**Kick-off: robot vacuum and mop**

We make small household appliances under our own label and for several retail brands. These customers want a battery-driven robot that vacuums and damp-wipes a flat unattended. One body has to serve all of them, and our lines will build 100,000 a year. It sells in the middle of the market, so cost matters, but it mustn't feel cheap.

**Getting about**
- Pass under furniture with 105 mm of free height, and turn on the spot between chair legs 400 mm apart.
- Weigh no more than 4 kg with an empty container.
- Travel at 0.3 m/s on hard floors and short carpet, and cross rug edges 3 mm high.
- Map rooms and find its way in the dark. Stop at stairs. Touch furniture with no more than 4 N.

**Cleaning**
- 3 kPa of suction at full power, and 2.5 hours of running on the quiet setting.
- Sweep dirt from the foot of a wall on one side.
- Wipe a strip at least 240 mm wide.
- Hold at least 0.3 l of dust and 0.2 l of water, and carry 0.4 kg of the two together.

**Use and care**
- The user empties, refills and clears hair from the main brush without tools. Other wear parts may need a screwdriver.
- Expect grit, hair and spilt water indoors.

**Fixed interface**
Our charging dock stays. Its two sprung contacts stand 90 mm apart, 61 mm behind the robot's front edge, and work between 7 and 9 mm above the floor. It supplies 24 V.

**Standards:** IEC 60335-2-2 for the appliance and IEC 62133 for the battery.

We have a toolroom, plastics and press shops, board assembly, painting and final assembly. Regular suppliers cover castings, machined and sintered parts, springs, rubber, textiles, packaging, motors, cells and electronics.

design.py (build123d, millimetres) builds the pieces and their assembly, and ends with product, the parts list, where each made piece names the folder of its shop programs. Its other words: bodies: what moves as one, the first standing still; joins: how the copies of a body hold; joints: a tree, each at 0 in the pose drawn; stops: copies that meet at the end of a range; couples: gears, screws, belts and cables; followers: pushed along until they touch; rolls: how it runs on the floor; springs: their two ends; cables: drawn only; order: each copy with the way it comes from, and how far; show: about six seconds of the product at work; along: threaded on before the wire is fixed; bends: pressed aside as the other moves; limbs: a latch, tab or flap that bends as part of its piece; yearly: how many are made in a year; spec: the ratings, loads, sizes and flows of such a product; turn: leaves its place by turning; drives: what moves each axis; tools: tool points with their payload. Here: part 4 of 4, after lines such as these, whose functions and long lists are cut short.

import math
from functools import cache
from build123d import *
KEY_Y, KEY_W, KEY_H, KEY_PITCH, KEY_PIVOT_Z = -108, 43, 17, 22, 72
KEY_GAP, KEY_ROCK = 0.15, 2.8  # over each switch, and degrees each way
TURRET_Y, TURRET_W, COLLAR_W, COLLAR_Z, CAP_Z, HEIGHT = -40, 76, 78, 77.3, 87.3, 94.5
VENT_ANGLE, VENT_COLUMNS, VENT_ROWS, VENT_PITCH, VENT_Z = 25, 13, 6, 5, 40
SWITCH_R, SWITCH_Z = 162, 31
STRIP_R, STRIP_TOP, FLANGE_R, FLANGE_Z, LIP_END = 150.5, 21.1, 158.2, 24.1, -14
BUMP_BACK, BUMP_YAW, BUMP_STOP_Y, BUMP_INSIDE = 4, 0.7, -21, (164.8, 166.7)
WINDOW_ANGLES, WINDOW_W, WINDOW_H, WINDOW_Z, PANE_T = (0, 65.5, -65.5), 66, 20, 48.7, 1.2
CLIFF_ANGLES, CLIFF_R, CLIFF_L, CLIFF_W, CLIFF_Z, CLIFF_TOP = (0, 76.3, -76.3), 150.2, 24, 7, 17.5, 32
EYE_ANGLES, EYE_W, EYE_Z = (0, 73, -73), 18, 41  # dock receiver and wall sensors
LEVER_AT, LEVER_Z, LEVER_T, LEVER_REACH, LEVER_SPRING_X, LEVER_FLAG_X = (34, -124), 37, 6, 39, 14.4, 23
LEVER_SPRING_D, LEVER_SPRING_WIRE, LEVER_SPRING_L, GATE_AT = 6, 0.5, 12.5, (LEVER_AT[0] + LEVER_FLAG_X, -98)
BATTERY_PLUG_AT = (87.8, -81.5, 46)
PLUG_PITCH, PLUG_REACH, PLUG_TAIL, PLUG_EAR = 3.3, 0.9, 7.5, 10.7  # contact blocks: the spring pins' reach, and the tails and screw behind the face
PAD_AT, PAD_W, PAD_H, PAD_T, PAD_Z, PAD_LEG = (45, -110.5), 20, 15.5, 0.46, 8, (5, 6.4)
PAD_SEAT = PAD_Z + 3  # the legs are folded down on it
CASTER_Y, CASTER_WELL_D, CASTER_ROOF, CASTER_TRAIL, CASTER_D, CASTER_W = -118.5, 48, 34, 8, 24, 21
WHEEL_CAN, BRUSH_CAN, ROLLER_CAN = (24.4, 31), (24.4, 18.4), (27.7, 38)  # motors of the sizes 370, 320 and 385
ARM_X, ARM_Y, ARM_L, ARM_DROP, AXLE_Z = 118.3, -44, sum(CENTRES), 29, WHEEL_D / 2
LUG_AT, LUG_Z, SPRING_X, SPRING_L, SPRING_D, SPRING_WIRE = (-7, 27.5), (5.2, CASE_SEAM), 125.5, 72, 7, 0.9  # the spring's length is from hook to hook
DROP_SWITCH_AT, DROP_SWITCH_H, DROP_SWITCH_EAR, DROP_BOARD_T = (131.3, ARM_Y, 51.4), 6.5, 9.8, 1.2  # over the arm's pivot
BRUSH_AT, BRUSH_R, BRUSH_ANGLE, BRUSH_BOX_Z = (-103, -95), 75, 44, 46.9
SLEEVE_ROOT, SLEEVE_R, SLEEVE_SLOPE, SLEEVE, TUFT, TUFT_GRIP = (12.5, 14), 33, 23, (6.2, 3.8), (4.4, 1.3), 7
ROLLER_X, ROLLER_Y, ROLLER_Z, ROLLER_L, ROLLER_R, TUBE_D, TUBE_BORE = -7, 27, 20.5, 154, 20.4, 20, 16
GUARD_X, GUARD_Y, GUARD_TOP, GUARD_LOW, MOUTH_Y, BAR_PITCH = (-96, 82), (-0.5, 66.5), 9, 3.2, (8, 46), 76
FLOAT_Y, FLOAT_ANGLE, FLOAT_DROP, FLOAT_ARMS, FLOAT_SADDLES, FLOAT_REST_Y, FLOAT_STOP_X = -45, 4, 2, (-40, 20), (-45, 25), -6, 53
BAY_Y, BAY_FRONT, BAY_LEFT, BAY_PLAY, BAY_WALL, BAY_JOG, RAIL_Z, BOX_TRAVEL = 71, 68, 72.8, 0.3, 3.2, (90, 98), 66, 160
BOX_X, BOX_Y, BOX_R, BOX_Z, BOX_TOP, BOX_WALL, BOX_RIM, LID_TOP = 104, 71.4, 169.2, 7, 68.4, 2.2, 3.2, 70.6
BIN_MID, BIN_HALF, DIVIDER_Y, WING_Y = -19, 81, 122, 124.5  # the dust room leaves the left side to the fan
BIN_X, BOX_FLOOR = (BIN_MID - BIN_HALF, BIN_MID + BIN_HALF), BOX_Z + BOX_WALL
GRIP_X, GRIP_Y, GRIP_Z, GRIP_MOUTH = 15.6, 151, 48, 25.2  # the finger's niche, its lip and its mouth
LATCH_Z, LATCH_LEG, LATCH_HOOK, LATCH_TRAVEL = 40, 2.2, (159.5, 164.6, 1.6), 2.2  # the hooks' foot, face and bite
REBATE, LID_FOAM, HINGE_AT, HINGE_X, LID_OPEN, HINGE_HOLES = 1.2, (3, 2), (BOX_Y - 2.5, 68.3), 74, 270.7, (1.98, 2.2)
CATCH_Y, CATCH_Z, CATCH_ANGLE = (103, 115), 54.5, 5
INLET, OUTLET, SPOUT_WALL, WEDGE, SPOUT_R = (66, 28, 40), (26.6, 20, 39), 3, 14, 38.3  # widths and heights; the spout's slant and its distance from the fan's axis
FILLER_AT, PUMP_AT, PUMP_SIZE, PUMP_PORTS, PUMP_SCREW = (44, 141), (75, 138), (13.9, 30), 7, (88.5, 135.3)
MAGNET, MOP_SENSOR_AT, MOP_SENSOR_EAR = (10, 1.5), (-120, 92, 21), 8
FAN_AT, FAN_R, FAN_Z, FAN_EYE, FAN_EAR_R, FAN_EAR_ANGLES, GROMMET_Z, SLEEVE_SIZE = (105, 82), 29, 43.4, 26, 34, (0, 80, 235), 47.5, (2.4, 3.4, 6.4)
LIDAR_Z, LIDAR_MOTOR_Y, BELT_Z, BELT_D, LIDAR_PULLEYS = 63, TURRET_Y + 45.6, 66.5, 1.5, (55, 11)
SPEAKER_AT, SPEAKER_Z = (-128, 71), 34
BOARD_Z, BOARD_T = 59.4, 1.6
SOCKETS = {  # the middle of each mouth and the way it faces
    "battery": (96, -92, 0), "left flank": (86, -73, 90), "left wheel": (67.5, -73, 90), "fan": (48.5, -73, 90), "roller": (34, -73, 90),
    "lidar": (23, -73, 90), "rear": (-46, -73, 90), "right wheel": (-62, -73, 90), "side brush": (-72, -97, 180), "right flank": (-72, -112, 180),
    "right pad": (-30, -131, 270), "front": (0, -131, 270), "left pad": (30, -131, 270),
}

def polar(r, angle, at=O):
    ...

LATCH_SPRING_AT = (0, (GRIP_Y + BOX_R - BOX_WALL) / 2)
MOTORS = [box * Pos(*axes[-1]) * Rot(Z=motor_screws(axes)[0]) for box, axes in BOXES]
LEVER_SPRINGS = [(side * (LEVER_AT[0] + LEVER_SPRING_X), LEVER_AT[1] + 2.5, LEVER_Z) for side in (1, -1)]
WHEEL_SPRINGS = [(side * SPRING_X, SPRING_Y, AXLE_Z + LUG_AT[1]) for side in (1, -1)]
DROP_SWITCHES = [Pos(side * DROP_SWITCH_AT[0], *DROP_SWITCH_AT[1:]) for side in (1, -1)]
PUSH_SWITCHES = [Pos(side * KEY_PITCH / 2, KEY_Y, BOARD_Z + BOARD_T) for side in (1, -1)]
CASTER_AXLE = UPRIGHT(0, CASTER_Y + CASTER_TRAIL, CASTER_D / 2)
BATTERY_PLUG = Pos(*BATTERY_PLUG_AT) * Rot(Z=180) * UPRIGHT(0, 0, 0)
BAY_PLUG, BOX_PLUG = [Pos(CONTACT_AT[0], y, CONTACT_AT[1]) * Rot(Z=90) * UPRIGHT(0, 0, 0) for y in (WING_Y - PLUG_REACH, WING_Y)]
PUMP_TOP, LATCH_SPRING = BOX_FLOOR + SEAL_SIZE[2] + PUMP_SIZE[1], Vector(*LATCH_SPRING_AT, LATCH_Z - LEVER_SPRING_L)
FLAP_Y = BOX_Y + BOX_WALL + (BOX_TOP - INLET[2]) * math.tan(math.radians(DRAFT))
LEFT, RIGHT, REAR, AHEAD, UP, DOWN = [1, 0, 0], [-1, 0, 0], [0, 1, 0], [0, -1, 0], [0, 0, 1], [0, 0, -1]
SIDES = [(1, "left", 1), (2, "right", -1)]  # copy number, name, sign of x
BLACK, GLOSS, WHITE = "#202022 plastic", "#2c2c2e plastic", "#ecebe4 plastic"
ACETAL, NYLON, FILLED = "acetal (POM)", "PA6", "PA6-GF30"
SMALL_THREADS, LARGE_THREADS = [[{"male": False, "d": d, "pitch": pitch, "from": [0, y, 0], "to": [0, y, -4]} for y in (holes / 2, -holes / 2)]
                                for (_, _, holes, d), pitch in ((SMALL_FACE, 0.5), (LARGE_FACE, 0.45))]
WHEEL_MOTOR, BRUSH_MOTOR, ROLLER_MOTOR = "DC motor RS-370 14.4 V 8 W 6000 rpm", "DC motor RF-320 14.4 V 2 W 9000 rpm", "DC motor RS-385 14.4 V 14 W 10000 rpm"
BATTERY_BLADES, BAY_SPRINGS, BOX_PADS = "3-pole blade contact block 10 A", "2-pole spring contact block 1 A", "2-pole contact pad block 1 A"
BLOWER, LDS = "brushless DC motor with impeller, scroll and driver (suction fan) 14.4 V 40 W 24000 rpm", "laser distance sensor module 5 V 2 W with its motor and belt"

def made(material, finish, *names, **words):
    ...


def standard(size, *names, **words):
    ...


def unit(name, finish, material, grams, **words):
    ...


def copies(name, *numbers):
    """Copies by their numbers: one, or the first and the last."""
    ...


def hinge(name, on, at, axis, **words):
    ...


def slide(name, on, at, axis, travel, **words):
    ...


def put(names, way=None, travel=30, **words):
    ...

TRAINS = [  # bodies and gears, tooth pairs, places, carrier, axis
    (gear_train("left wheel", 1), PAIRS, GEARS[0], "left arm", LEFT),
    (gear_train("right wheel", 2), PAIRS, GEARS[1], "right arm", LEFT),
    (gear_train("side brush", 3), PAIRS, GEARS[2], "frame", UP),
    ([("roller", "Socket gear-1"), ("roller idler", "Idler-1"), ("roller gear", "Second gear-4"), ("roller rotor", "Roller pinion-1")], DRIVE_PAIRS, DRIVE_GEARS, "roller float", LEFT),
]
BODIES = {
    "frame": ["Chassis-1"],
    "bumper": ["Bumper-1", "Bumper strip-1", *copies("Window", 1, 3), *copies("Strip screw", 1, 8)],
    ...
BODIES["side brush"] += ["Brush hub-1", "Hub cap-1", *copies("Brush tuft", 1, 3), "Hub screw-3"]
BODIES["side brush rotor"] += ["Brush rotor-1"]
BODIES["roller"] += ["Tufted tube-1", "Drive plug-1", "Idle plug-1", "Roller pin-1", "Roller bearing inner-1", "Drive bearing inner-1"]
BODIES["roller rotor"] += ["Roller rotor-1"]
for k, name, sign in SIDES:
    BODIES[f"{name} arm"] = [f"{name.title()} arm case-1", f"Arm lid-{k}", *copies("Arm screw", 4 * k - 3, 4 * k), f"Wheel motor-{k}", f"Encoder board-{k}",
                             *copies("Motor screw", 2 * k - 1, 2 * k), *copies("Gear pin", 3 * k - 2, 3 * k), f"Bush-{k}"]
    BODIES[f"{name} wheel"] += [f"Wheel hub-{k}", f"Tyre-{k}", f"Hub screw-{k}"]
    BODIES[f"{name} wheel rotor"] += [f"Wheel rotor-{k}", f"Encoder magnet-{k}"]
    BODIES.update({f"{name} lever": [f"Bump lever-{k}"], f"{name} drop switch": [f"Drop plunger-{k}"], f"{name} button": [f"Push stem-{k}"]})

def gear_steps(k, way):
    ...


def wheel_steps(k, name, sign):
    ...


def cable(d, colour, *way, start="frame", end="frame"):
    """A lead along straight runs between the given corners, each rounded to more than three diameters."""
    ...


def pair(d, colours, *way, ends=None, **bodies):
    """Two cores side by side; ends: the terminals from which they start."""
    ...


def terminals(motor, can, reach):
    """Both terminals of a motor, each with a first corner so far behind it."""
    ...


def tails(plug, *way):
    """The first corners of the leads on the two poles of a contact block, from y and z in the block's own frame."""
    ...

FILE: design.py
def into(socket, run, aside=0):
    """The last corner of a lead and its end in one of the board's sockets."""
    x, y, angle = SOCKETS[socket]
    mouth = polar(aside, angle + 90, (x, y))
    return [(*polar(run, angle, mouth), BOARD_Z + BOARD_T + 2.5), (*mouth, BOARD_Z + BOARD_T + 2.5)]


def flank_cables(name, s):
    """Cliff sensor, wall sensor and drop switch share one plug; they run over the front of the wheel housing."""
    ends = [into(f"{name} flank", 9 + 2 * k, s * (3 - 3 * k)) for k in range(3)]
    cliff, eye = polar(CLIFF_R - 0.4, CLIFF_ANGLES[1] - 90), polar(147, EYE_ANGLES[1] - 90)
    return [
        *pair(1, "yellow black", (s * cliff[0], cliff[1], CLIFF_TOP + 1.7), (s * cliff[0], cliff[1], 37.5), (s * 141.5, -29, 44), (s * 141.5, -29, 57), (s * 133, -64, 57), *ends[0]),
        *pair(1, "white black", (s * eye[0], eye[1], 60.5), (s * 136, -44, 60.5), (s * 132.5, -63, 60.5), *ends[1]),
        *pair(1, "blue black", (s * DROP_SWITCH_AT[0], DROP_SWITCH_AT[1], DROP_SWITCH_AT[2] + 8), (s * DROP_SWITCH_AT[0], DROP_SWITCH_AT[1], 64), (s * 133, -63, 64), *ends[2]),
        *pair(1.8, "red black", (s * 82.5, ARM_Y, AXLE_Z + 13), (s * 82.5, ARM_Y, 63.5), (s * 82.5, -30, 63.5), (s * 70.5, -30, 63.5), *into(f"{name} wheel", 8), start=f"{name} arm"),
        *pair(1, "white black", (s * GATE_AT[0], GATE_AT[1] - 10, LEVER_Z + 5), (s * GATE_AT[0], GATE_AT[1] - 10, 52), (s * 22, -141, 52), *into("front", 11, s * 6)),
        cable(1.5, "red plastic" if s > 0 else "black plastic", (s * PAD_AT[0], PAD_AT[1] - 6, PAD_SEAT + PAD_T), (s * PAD_AT[0], PAD_AT[1] - 6, 27), (s * 34, -140, 30), *into(f"{name} pad", 9)),
    ]


product = {
    "name": "Robot vacuum and mop",
    "yearly": 100000,
    "pieces": {
        **made("ABS", BLACK, "Chassis", "Top frame", "Turret cap", "Bumper", "Bumper strip", "Battery cover", "Left wheel housing", "Right wheel housing", "Wheel hub",
               "Roller housing", "Roller guard", "Idle plug", "Drive plug", "Fan duct", "Dust lid", "Mop plate", "Pump cover"),
        **made("PC", GLOSS, "Top panel"),
        **made("PC", BLACK, "Box tub", "Tank lid", "Nozzle strip"),
        **made("PC", "#19191b plastic", "Key"),
        **made("PC", "#4a4a4e plastic", "Window", "Cliff lens"),
        **made("aluminium 5052-H32", "#6a6a6c paint", "Cap trim"),
        **made("brass C260", "nickel", "Charging pad", set=True),
        **made(FILLED, BLACK, "Left arm case", "Right arm case", "Arm lid", "Brush case", "Brush lid", "Drive case", "Drive lid", "Output gear"),
        **made(ACETAL, WHITE, "Second gear", "Socket gear", "Bump lever", "Pivot cap", "Bearing cap"),
        **made(NYLON, "#d9d2b8 plastic", "First gear", "Idler"),
        **made("sintered steel", "steel", "Third gear"),  # filled with oil, it is its own bearing on the pin
        **made("stainless steel 316", "stainless steel", "Motor pinion", "Roller pinion"),
        **made(ACETAL, BLACK, "Caster fork", "Box latch"),
        **made(NYLON, BLACK, "Caster roller"),
        **made("PP", BLACK, "Brush hub"),
        **made("sintered bronze", "bronze", "Bush"),
        **made("cold-heading steel C10C", "zinc steel", "Caster stem"),
        **made("stainless steel 304", "stainless steel", "Wheel spring", "Lever spring"),
        **made("TPE", "black rubber", "Tyre", "Hub cap"),
        **made("silicone", "black rubber", "Throat boot", "Filler plug", "Tube seal"),
        **made("rubber EPDM", "black rubber", "Guard lip", "Inlet flap"),
        **made("foam", "dark grey foam", "Prefilter", "Filter gasket", "Lid gasket", "Duct gasket", "Fan gasket", "Battery pad"),
        **made("fabric", "#b4b4b4 fabric", "Cloth backing", "Cloth pile"),
        **made("FR4", "green", "Main board"),
        **standard("TAPPING 2.9x9.5", "Body screw", "Housing screw", "Lidar screw"),
        **standard("TAPPING 2.9x9.5", "Hub screw", finish="blackened steel"),
        **standard("TAPPING 2.2x6.5", "Strip screw", "Cover screw", "Arm screw", finish="blackened steel"),
        **standard("TAPPING 2.2x6.5", "Lever screw", "Gate screw", "Pivot screw", "Drive lid screw", "Duct screw", "Board screw", "Contact screw", "Switch screw"),
        **standard("TAPPING 2.2x9.5", "Cap screw", "Brush box screw"),
        **standard("TAPPING 2.2x13", "Fan screw"),
        **standard("TAPPING 2.2x16", "Drive screw"),
        **standard("ISO7045 M3x5", "Motor screw"),  # with a locking patch
        **standard("ISO7045 M2.5x5", "Roller motor screw"),
        **standard("ISO7089 M2.5", "Lever washer", "Fan washer"),
        **standard("ISO2338 2x14", "Gear pin"),
        **standard("ISO2338 2x8", "Drive pin"),
        "Hinge pin": unit("half-length grooved pin ISO 8745 2 x 10", "stainless steel", "stainless steel 303", 0.25),
        "Roller pin": unit("half-length grooved pin ISO 8745 3 x 16", "stainless steel", "stainless steel 303", 0.9),
        "Caster pin": unit("half-length reverse grooved pin ISO 8741 3 x 28", "stainless steel", "stainless steel 303", 1.6),
        **standard("ORING 3.2x0.8", "Stem ring"),  # it holds the caster in, and seals nothing
        "Fan sleeve": unit("spacer sleeve 3.4 x 2.4 x 6.4", "brass", "brass", 0.25),
        **standard("BEARING 623", "Roller bearing inner", "Roller bearing outer"),
        **{f"Drive bearing {part}": unit("sealed ball bearing 6701 12 x 18 x 4", "steel", "steel", grams) for part, grams in (("inner", 1.1), ("outer", 2))},
        **standard("BEARING 6805", "Lidar bearing inner", "Lidar bearing outer"),
        "Wheel motor": unit(WHEEL_MOTOR, "zinc steel", "steel", 38, threads=SMALL_THREADS), "Wheel rotor": unit(WHEEL_MOTOR, "steel", "steel", 17),
        "Brush motor": unit(BRUSH_MOTOR, "zinc steel", "steel", 21, threads=SMALL_THREADS), "Brush rotor": unit(BRUSH_MOTOR, "steel", "steel", 9),
        "Roller motor": unit(ROLLER_MOTOR, "zinc steel", "steel", 55, threads=LARGE_THREADS), "Roller rotor": unit(ROLLER_MOTOR, "steel", "steel", 27),
        "Encoder board": unit("two-channel Hall encoder board 3.3 V with 6-pin socket", "green plastic", "FR4", 3),
        "Encoder magnet": unit("12-pole ferrite encoder disc 12 x 2.5", "dark grey plastic", "ferrite", 1),
        "Fan": unit(BLOWER, WHITE, "PBT-GF30", 125), "Impeller": unit(BLOWER, BLACK, "PBT-GF30", 40),
        "Grommet": unit("anti-vibration grommet 7.6 x 7", "black rubber", "rubber", 0.3),
        "Lidar base": unit(LDS, BLACK, "PC", 50), "Lidar head": unit(LDS, "#161618 plastic", "PC", 75), "Lidar motor": unit(LDS, "zinc steel", "steel", 17),
        "Lidar pulley": unit(LDS, WHITE, ACETAL, 6), "Lidar belt": unit("round belt 58 x 1.5", "black rubber", "rubber", 0.5),  # stretched by a tenth
        "Battery": unit("lithium-ion battery 4S1P 18650 14.4 V 3200 mAh with protection board, thermistor and 10 A blade receptacle", "blue plastic", "PVC", 215),
        "Battery contacts": unit(BATTERY_BLADES, BLACK, "PBT-GF30", 1), "Battery contact pin": unit(BATTERY_BLADES, "brass", "brass", 0.15),
        "Tufted tube": unit("tufted roller brush tube 41 x 154, nylon bristles", "#2a2a2c plastic", "ABS", 42),
        "Brush tuft": unit("nylon bristle tuft 4.4 x 1.3", "#1a1a1a plastic", NYLON, 0.3, flexible=True),
        "Filter": unit("mini-pleat HEPA filter 47 x 57 x 26", "white paper", "paper", 16),
        "Pump": unit("micro diaphragm water pump 5 V 0.5 W with check valve", "grey plastic", "PP", 16),
        "Contact block": unit(BOX_PADS, BLACK, "PBT-GF30", 0.5), "Contact pad": unit(BOX_PADS, "brass", "brass", 0.2),
        "Spring contacts": unit(BAY_SPRINGS, BLACK, "PBT-GF30", 1), "Bay contact pin": unit(BAY_SPRINGS, "brass", "brass", 0.15),
        "Cliff sensor": unit("reflective infrared sensor 3.3 V with 4-pin socket", BLACK, "PC", 2), "Infrared eye": unit("infrared emitter and receiver module 3.3 V", BLACK, "PC", 5),
        "Light gate": unit("slotted optical sensor 3.3 V", BLACK, "PC", 1),
        "Mop sensor": unit("Hall switch board 3.3 V 3 mT with 3-pin socket", "green plastic", "FR4", 0.6), "Mop magnet": unit("neodymium disc magnet 10 x 1.5", "nickel", "neodymium", 0.9),
        "Drop switch": unit("subminiature microswitch 0.1 A on a carrier board", BLACK, "PBT-GF30", 1.5), "Drop plunger": unit("subminiature microswitch 0.1 A on a carrier board", "red plastic", ACETAL, 0.1),
        "Push switch": unit("tactile switch 6 x 6 x 5", "steel", "PBT-GF30", 0.3), "Push stem": unit("tactile switch 6 x 6 x 5", BLACK, "PBT-GF30", 0.1),
        "Power switch": unit("miniature rocker switch KCD11 3 A", "#0e0e0e plastic", NYLON, 3),
        "Speaker": unit("loudspeaker 28 mm 8 ohm 1 W", "dark grey plastic", "steel", 8),
    },
    "bodies": BODIES,
    "joins": [
        ["Top panel-1", "Top frame-1", "glue"], ["Cap trim-1", "Turret cap-1", "glue"], ["Battery pad-1", "Chassis-1", "glue"], ["Speaker-1", "Chassis-1", "glue"],
        *[[window, "Bumper-1", "glue"] for window in copies("Window", 1, 3)],
        *[[lens, "Chassis-1", "snap"] for lens in copies("Cliff lens", 1, 3)],
        *[[contact, "Chassis-1", "stake"] for contact in copies("Charging pad", 1, 2)],
        *[[switch, "Main board-1", "solder"] for switch in copies("Push switch", 1, 2)],
        *[[f"Bush-{k + 1}", case, "press"] for k, case in enumerate(["Left arm case-1", "Right arm case-1", "Brush lid-1"])],
        *[[f"Motor pinion-{k + 1}", shaft, "glue"] for k, shaft in enumerate(["Wheel rotor-1", "Wheel rotor-2", "Brush rotor-1"])], ["Roller pinion-1", "Roller rotor-1", "glue"],
        *[join for k, name, sign in SIDES for join in (
            [f"Encoder board-{k}", f"Wheel motor-{k}", "solder"], [f"Encoder magnet-{k}", f"Wheel rotor-{k}", "glue"], [f"Tyre-{k}", f"Wheel hub-{k}", "overmould"],
            [f"Hinge pin-{k}", "Dust lid-1", "press"])],
        ["Caster stem-1", "Caster fork-1", "press"], ["Caster pin-1", "Caster fork-1", "press"],
        *[[tuft, "Brush hub-1", "overmould"] for tuft in copies("Brush tuft", 1, 3)], ["Hub cap-1", "Brush hub-1", "press"],
        ["Drive plug-1", "Tufted tube-1", "glue"], ["Idle plug-1", "Tufted tube-1", "glue"], ["Roller pin-1", "Idle plug-1", "press"],
        ["Roller bearing inner-1", "Roller pin-1", "press"], ["Roller bearing outer-1", "Bearing cap-1", "press"],
        ["Drive bearing inner-1", "Socket gear-1", "press"], ["Drive bearing outer-1", "Drive case-1", "press"],
        ["Throat boot-1", "Roller housing-1", "press"], ["Roller guard-1", "Roller housing-1", "snap"], ["Guard lip-1", "Roller guard-1", "glue"],
        ["Duct gasket-1", "Fan duct-1", "glue"], ["Fan gasket-1", "Fan duct-1", "glue"],
        ["Lidar bearing outer-1", "Lidar base-1", "press"], ["Lidar bearing inner-1", "Lidar head-1", "press"],
        *[[pin, block, "press"] for name, count, block in (("Battery contact pin", 3, "Battery contacts-1"), ("Bay contact pin", 2, "Spring contacts-1"), ("Contact pad", 2, "Contact block-1"))
          for pin in copies(name, 1, count)],
        ["Tank lid-1", "Box tub-1", "weld"], ["Nozzle strip-1", "Box tub-1", "weld"],  # ultrasonic, each on one flat face; the energy directors are drawn as melted away
        ["Filler plug-1", "Tank lid-1", "press"], ["Contact block-1", "Pump cover-1", "glue"], ["Pump-1", "Pump cover-1", "press"], ["Tube seal-1", "Pump-1", "press"],
        ["Lid gasket-1", "Dust lid-1", "glue"], ["Filter gasket-1", "Filter-1", "glue"], ["Prefilter-1", "Filter-1", "press"],
        ["Inlet flap-1", "Box tub-1", "glue"], ["Mop plate-1", "Box tub-1", "snap"], ["Mop magnet-1", "Mop plate-1", "glue"], ["Cloth pile-1", "Cloth backing-1", "sew"],
        ["Cloth backing-1", "Mop plate-1", "glue"],
    ],
    "joints": [
        # the bumper floats free, and also gives about 2 mm to each side
        slide("bumper", "frame", (0, -CLIFF_R, FLANGE_Z), REAR, {"slide": [0, BUMP_BACK], "turn": [-BUMP_YAW, BUMP_YAW]}, type="turn-slide", about=UP, after={"bumper.slide": BUMP_BACK / 2}),
        hinge("key", "frame", (0, KEY_Y, KEY_PIVOT_Z), REAR, range=[-KEY_ROCK, KEY_ROCK], holds_by="hand"),
        *[joint for k, name, sign in SIDES for joint in (
            hinge(f"{name} arm", "frame", (sign * ARM_X, ARM_Y, AXLE_Z), RIGHT, range=[0, ARM_DROP], lifted=True),
            hinge(f"{name} lever", "frame", (sign * LEVER_AT[0], LEVER_AT[1], LEVER_Z), [0, 0, sign], range=[-1, 8]),
            slide(f"{name} drop switch", "frame", DROP_SWITCHES[k - 1].position, UP, [0, 0.9]),
            slide(f"{name} button", "frame", PUSH_SWITCHES[k - 1].position, UP, [-0.45, 0]))],
        hinge("caster", "frame", (0, CASTER_Y, CASTER_ROOF), UP),
        hinge("caster roller", "caster", CASTER_AXLE.position, LEFT),
        hinge("roller float", "frame", (ROLLER_X, FLOAT_Y, ROLLER_Z), LEFT, range=[-FLOAT_DROP, FLOAT_ANGLE], holds_by="load", lifted=True),  # the floor carries it, on bristles and lip
        *[hinge(name, carrier, place.position, axis) for gears, _, places, carrier, axis in TRAINS for (name, gear), place in zip(gears, places)],
        hinge("fan", "frame", (*FAN_AT, FAN_Z + 20), UP),
        hinge("lidar", "frame", (0, TURRET_Y, LIDAR_Z + 4), UP),
        hinge("lidar rotor", "frame", (0, LIDAR_MOTOR_Y, BELT_Z), UP),
        slide("box", "frame", (0, BOX_Y, RAIL_Z), REAR, [0, BOX_TRAVEL], comes_out=True, after={"box latch": LATCH_TRAVEL}),
        slide("box latch", "box", (*LATCH_SPRING_AT, GRIP_Z), DOWN, [0, LATCH_TRAVEL]),
        hinge("dust lid", "box", (BIN_MID, *HINGE_AT), LEFT, range=[0, LID_OPEN], holds_by=["Dust lid-1", "Box tub-1"],
              after={"box latch": LATCH_TRAVEL, "box": BOX_TRAVEL, "left catch": CATCH_ANGLE, "right catch": CATCH_ANGLE}),
    ],
    "limbs": [*[{"name": f"{name} catch", "of": "Dust lid-1", "box": [[x - 3.5, CATCH_Y[0] - 1, CATCH_Z - 5], [x + 3.5, CATCH_Y[1] + 1, BOX_TOP - 3.2]],
                 "at": [x + sign, sum(CATCH_Y) / 2, BOX_TOP], "axis": [0, -sign, 0], "range": [0, CATCH_ANGLE]} for (k, name, sign), x in zip(SIDES, BIN_X[::-1])],
              {"name": "inlet flap", "of": "Inlet flap-1", "box": [[ROLLER_X - INLET[0], 0, -1], [ROLLER_X + INLET[0], INLET[2] + 1, 2]], "at": [ROLLER_X, FLAP_Y + 0.5, INLET[2] + 1], "axis": LEFT, "range": [0, 70]}],
    "stops": [
        *[{"joint": "bumper.slide", "at": travel, "between": ["Bumper strip-1", "Chassis-1"]} for travel in (0, BUMP_BACK)],
        *[stop for k, name, sign in SIDES for stop in (
            {"joint": f"{name} arm", "at": 0, "between": [f"{name.title()} arm case-1", f"{name.title()} wheel housing-1"]},
            {"joint": f"{name} arm", "at": ARM_DROP, "between": [f"{name.title()} arm case-1", f"{name.title()} wheel housing-1"]})],
        {"joint": "roller float", "at": -FLOAT_DROP, "between": ["Roller housing-1", "Chassis-1"]}, {"joint": "roller float", "at": FLOAT_ANGLE, "between": ["Roller housing-1", "Top frame-1"]},
        {"joint": "box", "at": 0, "between": ["Box tub-1", "Chassis-1"]}, *[{"joint": "dust lid", "at": angle, "between": ["Dust lid-1", "Box tub-1"]} for angle in (0, LID_OPEN)],
        {"joint": "box latch", "at": 0, "between": ["Box latch-1", "Tank lid-1"]}, {"joint": "box latch", "at": LATCH_TRAVEL, "between": ["Box latch-1", "Box tub-1"]},
    ],
    "couples": [
        *[{"follows": follower, "drive": driver, "ratio": -driven / driving, "between": [small, large]}
          for gears, pairs, *_ in TRAINS for (driver, large), (follower, small), (driven, driving) in zip(gears, gears[1:], pairs)],
        {"follows": "lidar rotor", "drive": "lidar", "between": ["Lidar pulley-1", "Lidar head-1"], "belt": "Lidar belt-1"},
    ],
    "followers": [follower for k, name, sign in SIDES for follower in (
        {"joint": f"{name} lever", "between": [f"Bump lever-{k}", "Bumper-1"], "toward": -1},
        {"joint": f"{name} drop switch", "between": [f"Drop plunger-{k}", f"Arm lid-{k}"], "toward": -1},
        {"joint": f"{name} button", "between": [f"Push stem-{k}", "Key-1"], "toward": 1})],
    "bends": [["Throat boot-1", holder] for holder in ("Box tub-1", "Chassis-1", "Top frame-1")],
    "springs": [spring for k, name, sign in SIDES for spring in (
        {"copy": f"Wheel spring-{k}", "from": [f"{name} arm", WHEEL_SPRINGS[k - 1]], "to": ["frame", Vector(WHEEL_SPRINGS[k - 1]) + (0, SPRING_L, 0)]},
        {"copy": f"Lever spring-{k}", "from": [f"{name} lever", LEVER_SPRINGS[k - 1]], "to": ["frame", Vector(LEVER_SPRINGS[k - 1]) + (0, LEVER_SPRING_L, 0)]})]
    + [{"copy": "Lever spring-3", "from": ["box", LATCH_SPRING], "to": ["box latch", LATCH_SPRING + (0, 0, LEVER_SPRING_L)]}],
    "rolls": {"along": AHEAD, "wheels": [["left wheel", "Tyre-1"], ["right wheel", "Tyre-2"], ["caster roller", "Caster roller-1"]]},
    "drives": [
        *[{"joint": f"{name} wheel", "by": [f"Wheel motor-{k}", f"Wheel rotor-{k}"], "rated": 0.2, "peak": 0.8, "speed": 510} for k, name, sign in SIDES],
        {"joint": "side brush", "by": ["Brush motor-1", "Brush rotor-1"], "rated": 0.05, "peak": 0.25, "speed": 780},
        {"joint": "roller", "by": ["Roller motor-1", "Roller rotor-1"], "rated": 0.05, "peak": 0.17, "speed": 6800},
        {"joint": "fan", "by": ["Fan-1", "Impeller-1"], "rated": 0.012, "peak": 0.02, "speed": 144000},
        {"joint": "lidar", "by": ["Lidar motor-1", "Lidar pulley-1"], "rated": 0.003, "peak": 0.01, "speed": 1800},
    ],
    "tools": [{"on": "Box tub-1", "at": [0, DIVIDER_Y, 35], "payload_kg": 0.4}],
    # Rails, all on the main board:
    #   battery 14.4 V, 3.2 Ah, 8 A fuse; an LT3652HV charges it at 0.8 A to 16.8 V from the dock's 24 V, through the two pads, a diode against wrong polarity and a blocking diode (pad leads)
    #   motor rail 14.4 V, 7.7 A at most, behind a MOSFET that the power switch turns off: it stops every drive (left flank plug); the controller lets go of it when the pack is low
    #   5 V, 1.5 A from a step-down converter that the motor rail or the dock feeds, so a flat robot wakes on its dock; 3.3 V, 0.8 A from a regulator
    # Wheel motors: a DRV8870 bridge each, which limits them to 0.77 A, or 0.8 N m at the wheel; their Hall encoders go to timer inputs (wheel leads, 6 cores)
    # Roller motor (cut off at 2.3 A), side brush motor (0.5 A stalled, cut off at 0.3 A, and a resettable fuse): a low-side MOSFET, a shunt and a diode each (roller and side brush leads)
    # Pump 0.1 A, lidar motor 0.1 A: a low-side MOSFET and a diode each; the pump's winding also tells the controller that the box is home (rear and lidar leads)
    # Fan, 2.8 A: its own driver, with speed input and tacho output (fan lead, 6 cores in a 7-way plug). Lidar: a switched 5 V, and a serial input of the navigation computer (lidar lead)
    # Cliff sensors, infrared eyes, light gates, drop switches and mop sensor: controller inputs (front, flank and rear plugs). Speaker: amplifier (rear plug). No axis has a brake.
    # Each lead is drawn as two of its cores, simplified. The wheels' have a loop for the arms' swing, and the lidar's so that it is plugged in with the top held 120 above the chassis.
    "cables": [
        *pair(1.8, "red black", (117, BATTERY_PLUG_AT[1], 47), *into("battery", 21), ends=tails(BATTERY_PLUG, (0, -PLUG_TAIL), (0, -16))[::-1]),
        *flank_cables("left", 1), *flank_cables("right", -1),
        *pair(1.5, "red black", (FAN_AT[0], FAN_AT[1] - 19, 65), (FAN_AT[0], 54, 65), (SOCKETS["fan"][0], 8, 63.5), *into("fan", 9)[1:]),
        *pair(1.3, "red black", (33, -26, 47), (40, -40, 52), (40.5, -55, 63.5), *into("roller", 6), ends=terminals(MOTORS[3], ROLLER_CAN, [9]), start="roller float"),
        *pair(1.2, "blue black", (-5, TURRET_Y - 8, LIDAR_Z - 5.5), (16, TURRET_Y - 8, LIDAR_Z - 5.5), (17, 10, 55), (29, 10, 55), (23, -62, LIDAR_Z - 5.5), *into("lidar", 2.5)),
        *pair(1.2, "red black", (-88, -97, 66.7), *into("side brush", 7), ends=terminals(MOTORS[2], BRUSH_CAN, [])),
        *pair(1, "yellow black", (0, 0.4 - CLIFF_R, CLIFF_TOP + 1.7), (0, 0.4 - CLIFF_R, 37.5), (5, -142, 44), *into("front", 11, 3)),
        *pair(1, "white black", (0, -147, 61), (0, -141, 61), *into("front", 4)),
        *pair(1, "red black", (*polar(SWITCH_R - 12, VENT_ANGLE), SWITCH_Z), (*polar(SWITCH_R - 19, VENT_ANGLE), SWITCH_Z), (134, 44, 42), (135, 38, 67), (134, -63, 68), *into("left flank", 15, -6)),
        *pair(1, "white black", (SPEAKER_AT[0] + 13, SPEAKER_AT[1], SPEAKER_Z + 5), (SPEAKER_AT[0] + 13, SPEAKER_AT[1], 61), (-81, 18, 61), (-48, -14, 63.5), *into("rear", 9, 2)[1:]),
        *pair(1, "blue black", (*MOP_SENSOR_AT[:2], MOP_SENSOR_AT[2] + 5.2), (*MOP_SENSOR_AT[:2], 63.5), (-80, 21, 63.5), (-46, -11, 63.5), *into("rear", 9)[1:]),
        *pair(1, "red black", (83, 96, 65), (83, 46, 64.5), (-43, 46, 64.5), *into("rear", 9, -3), ends=tails(BAY_PLUG, (0, -PLUG_TAIL), (0, -17))),
        *pair(1, "red black", (*polar(11, -40, PUMP_AT), 52), (*polar(3.5, -40, PUMP_AT), 50), (*polar(3.5, -40, PUMP_AT), PUMP_TOP), ends=tails(BOX_PLUG, (0, 5), (-10, 5)), start="box", end="box"),
    ],
    "order": [
        put("Chassis-1"), put(copies("Charging pad", 1, 2), DOWN),
        *[step for k in (1, 2, 3) for step in ({"group": f"cliff {k}", "steps": [put(f"Cliff lens-{k}"), put(f"Cliff sensor-{k}", UP)]}, put(f"@cliff {k}", DOWN))],
        {"group": "caster", "steps": [put("Caster fork-1"), put("Caster stem-1", DOWN, 45), put("Caster roller-1", DOWN), put("Caster pin-1", LEFT, 40), put("Stem ring-1", UP, 10)]},
        put(["Battery contacts-1", *copies("Battery contact pin", 1, 3)], UP), put("Contact screw-1", UP),
        put(copies("Bump lever", 1, 2), UP), put(copies("Lever spring", 1, 2), UP), put(copies("Lever washer", 1, 2), UP), put(copies("Lever screw", 1, 2), UP),
        *[put(f"Light gate-{k}", path=[[6 * sign, 0, 0], [0, 0, 40]]) for k, name, sign in SIDES], put(copies("Gate screw", 1, 2), UP),
        *[step for side in SIDES for step in wheel_steps(*side)],
        {"group": "brush motor", "steps": [put(["Brush motor-1", "Brush rotor-1"]), put("Brush case-1", DOWN), put(copies("Motor screw", 5, 6), DOWN), put("Motor pinion-3", DOWN)]},
        {"group": "brush gears", "steps": [put("Brush lid-1"), put("Bush-3", UP), put(copies("Gear pin", 7, 9), UP), *gear_steps(3, UP)[::-1]]},
        put("@brush gears", UP, 60), put("@brush motor", UP, 40), put(copies("Brush box screw", 1, 3), UP, 40),
        {"group": "roller motor", "steps": [put(["Roller motor-1", "Roller rotor-1"]), put("Roller pinion-1", LEFT)]},
        {"group": "socket", "steps": [put("Socket gear-1"), put(["Drive bearing inner-1", "Drive bearing outer-1"], RIGHT)]},
        {"group": "roller drive", "steps": [put("Drive case-1"), put(copies("Drive pin", 1, 2), LEFT), put("@roller motor", RIGHT), put(copies("Roller motor screw", 1, 2), LEFT), put("Second gear-4", LEFT),
                                            put("@socket", LEFT), put("Idler-1", LEFT), put("Drive lid-1", LEFT), put("Drive lid screw-1", LEFT)]},

        {"group": "roller", "steps": [put("Tufted tube-1"), put("Drive plug-1", LEFT), put("Idle plug-1", RIGHT), put("Roller pin-1", RIGHT),
                                      put(["Roller bearing inner-1", "Roller bearing outer-1"], RIGHT), put("Bearing cap-1", RIGHT)]},
        {"group": "roller module", "steps": [put("Roller housing-1"), put("Throat boot-1", REAR), put("@roller", DOWN, 45), put("@roller drive", LEFT, 60), put(copies("Drive screw", 1, 2), LEFT)]},
        put("@roller module", UP, 75), put(copies("Pivot cap", 1, 2), UP, 55), put(copies("Pivot screw", 1, 4), UP, 55),
        {"group": "duct", "steps": [put("Fan duct-1"), put("Duct gasket-1", [*polar(1, 180 - WEDGE), 0]), put("Fan gasket-1", UP)]},
        put("@duct", UP, 55), put("Duct screw-1", UP, 45),
        {"group": "fan", "steps": [put(["Fan-1", "Impeller-1"]), put(copies("Grommet", 1, 3), UP), put(copies("Fan sleeve", 1, 3), UP)]},
        put("Power switch-1", UP, 45), put(copies("Fan washer", 1, 3), UP), put("@fan", UP), put(copies("Fan washer", 4, 6), UP), put(copies("Fan screw", 1, 3), UP),
        put("Speaker-1", UP, 60), put(["Spring contacts-1", *copies("Bay contact pin", 1, 2)], UP), put("Contact screw-2", UP),
        put("Mop sensor-1", UP, 50), put("Switch screw-3", UP, 50), put(copies("Infrared eye", 1, 3), UP),
        {"group": "board", "steps": [put("Main board-1"), *[put([f"Push switch-{k}", f"Push stem-{k}"], UP) for k in (1, 2)]]},
        put("@board", UP), put(copies("Board screw", 1, 4), UP),
        {"group": "filter", "steps": [put("Filter-1"), put("Prefilter-1", RIGHT), put("Filter gasket-1", LEFT)]},
        {"group": "lid", "steps": [put("Dust lid-1"), put("Lid gasket-1", DOWN)]},
        {"group": "pump", "steps": [put("Pump cover-1"), put("Pump-1", DOWN), put("Tube seal-1", DOWN), put(["Contact block-1", *copies("Contact pad", 1, 2)], DOWN)]},
        {"group": "box", "steps": [put("Box tub-1"), put("Nozzle strip-1", DOWN), put("Lever spring-3", UP, 45), put("Box latch-1", UP, 40), put("Tank lid-1", UP), put("Filler plug-1", UP),
                                   put("@pump", UP, 65), put("Cover screw-5", UP), put("Inlet flap-1", path=[[0, 5, 0], [0, 0, 50]]), put("@filter", UP, 65),
                                   put("@lid", UP), put("Hinge pin-1", LEFT), put("Hinge pin-2", RIGHT)]},
        put("@box", REAR, 110),
        {"group": "lidar", "steps": [put(["Lidar base-1", "Lidar motor-1", "Lidar pulley-1"]), put(["Lidar bearing inner-1", "Lidar bearing outer-1"], UP), put("Lidar head-1", UP), put("Lidar belt-1", in_place="wound")]},
        {"group": "top", "steps": [put("Top frame-1"), put("Turret cap-1", UP), put(copies("Cap screw", 1, 3), DOWN, 60), put("Cap trim-1", UP), put("@lidar", DOWN, 75), put(copies("Lidar screw", 1, 4), DOWN, 60)]},
        put("@top", UP, 60), put(copies("Body screw", 1, 8), DOWN, 70), put("Key-1", UP), put("Top panel-1", UP),
        {"group": "bumper", "steps": [put("Bumper-1"), *[put(f"Window-{k + 1}", [*polar(1, angle - 90), 0], 10) for k, angle in enumerate(WINDOW_ANGLES)]]},
        put("@bumper", AHEAD, 180), put("Bumper strip-1", DOWN), put(copies("Strip screw", 1, 8), DOWN),
        put("Battery pad-1", DOWN, 55), put("Battery-1", DOWN, 55), put("Battery cover-1", DOWN), put(copies("Cover screw", 1, 4), DOWN), put("@caster", DOWN, 45),
        {"group": "guard", "steps": [put("Roller guard-1"), put("Guard lip-1", DOWN)]}, put("@guard", DOWN),
        {"group": "side brush", "steps": [put("Brush hub-1"), *[put(f"Brush tuft-{k + 1}", [*polar(1, BRUSH_ANGLE + 120 * k), -math.tan(math.radians(SLEEVE_SLOPE))], 10) for k in range(3)]]},
        put("@side brush", DOWN), put("Hub screw-3", DOWN), put("Hub cap-1", DOWN),
        {"group": "cloth", "steps": [put("Cloth backing-1"), put("Cloth pile-1", DOWN)]},
        {"group": "mop", "steps": [put("Mop plate-1"), put("Mop magnet-1", UP), put("@cloth", DOWN)]}, put("@mop", DOWN),
    ],
    "show": [
        {"move": {"lidar": 360, "fan": 1440, "side brush": 180, "roller": 360}, "seconds": 1, "steady": True},
        {"move": {"roll": 350, "lidar": 1440, "fan": 5760, "side brush": 900, "roller": 1800}, "seconds": 2.5, "steady": True},
        {"move": {"bumper.slide": BUMP_BACK, "roller float": FLOAT_ANGLE / 2, "lidar": 1620, "fan": 6480, "side brush": 1020, "roller": 2040}, "seconds": 0.5, "steady": True},
        {"move": {"roll": 0, "bumper.slide": 0, "roller float": 0, "caster": 180, "lidar": 2520, "fan": 10080, "side brush": 1560, "roller": 3240}, "seconds": 2, "steady": True},
        {"move": {"box latch": LATCH_TRAVEL}, "seconds": 0.3}, {"move": {"box": 110}, "seconds": 1},
    ],
    # 14.5 W and 2.5 h hold for the quiet setting: fan at 10000 rpm 2.9 W, roller 4, wheels 3, side brush 1, lidar 1.6, computer 2. At full suction, 0.03 bar, it takes 52 W for 50 minutes.
    "spec": {"size": [None, 342, HEIGHT], "grams": 3200, "volts": 14.4, "watts": 14.5, "run_hours": 2.5,
             "flows": [{"of": "air", "bar": 0.03, "in": [ROLLER_X, MOUTH_Y[1] - 2, GUARD_TOP], "out": [FAN_AT[0] + 33, FAN_AT[1] - 19, FAN_Z + 9], "open": {"inlet flap": 60}}]},
}
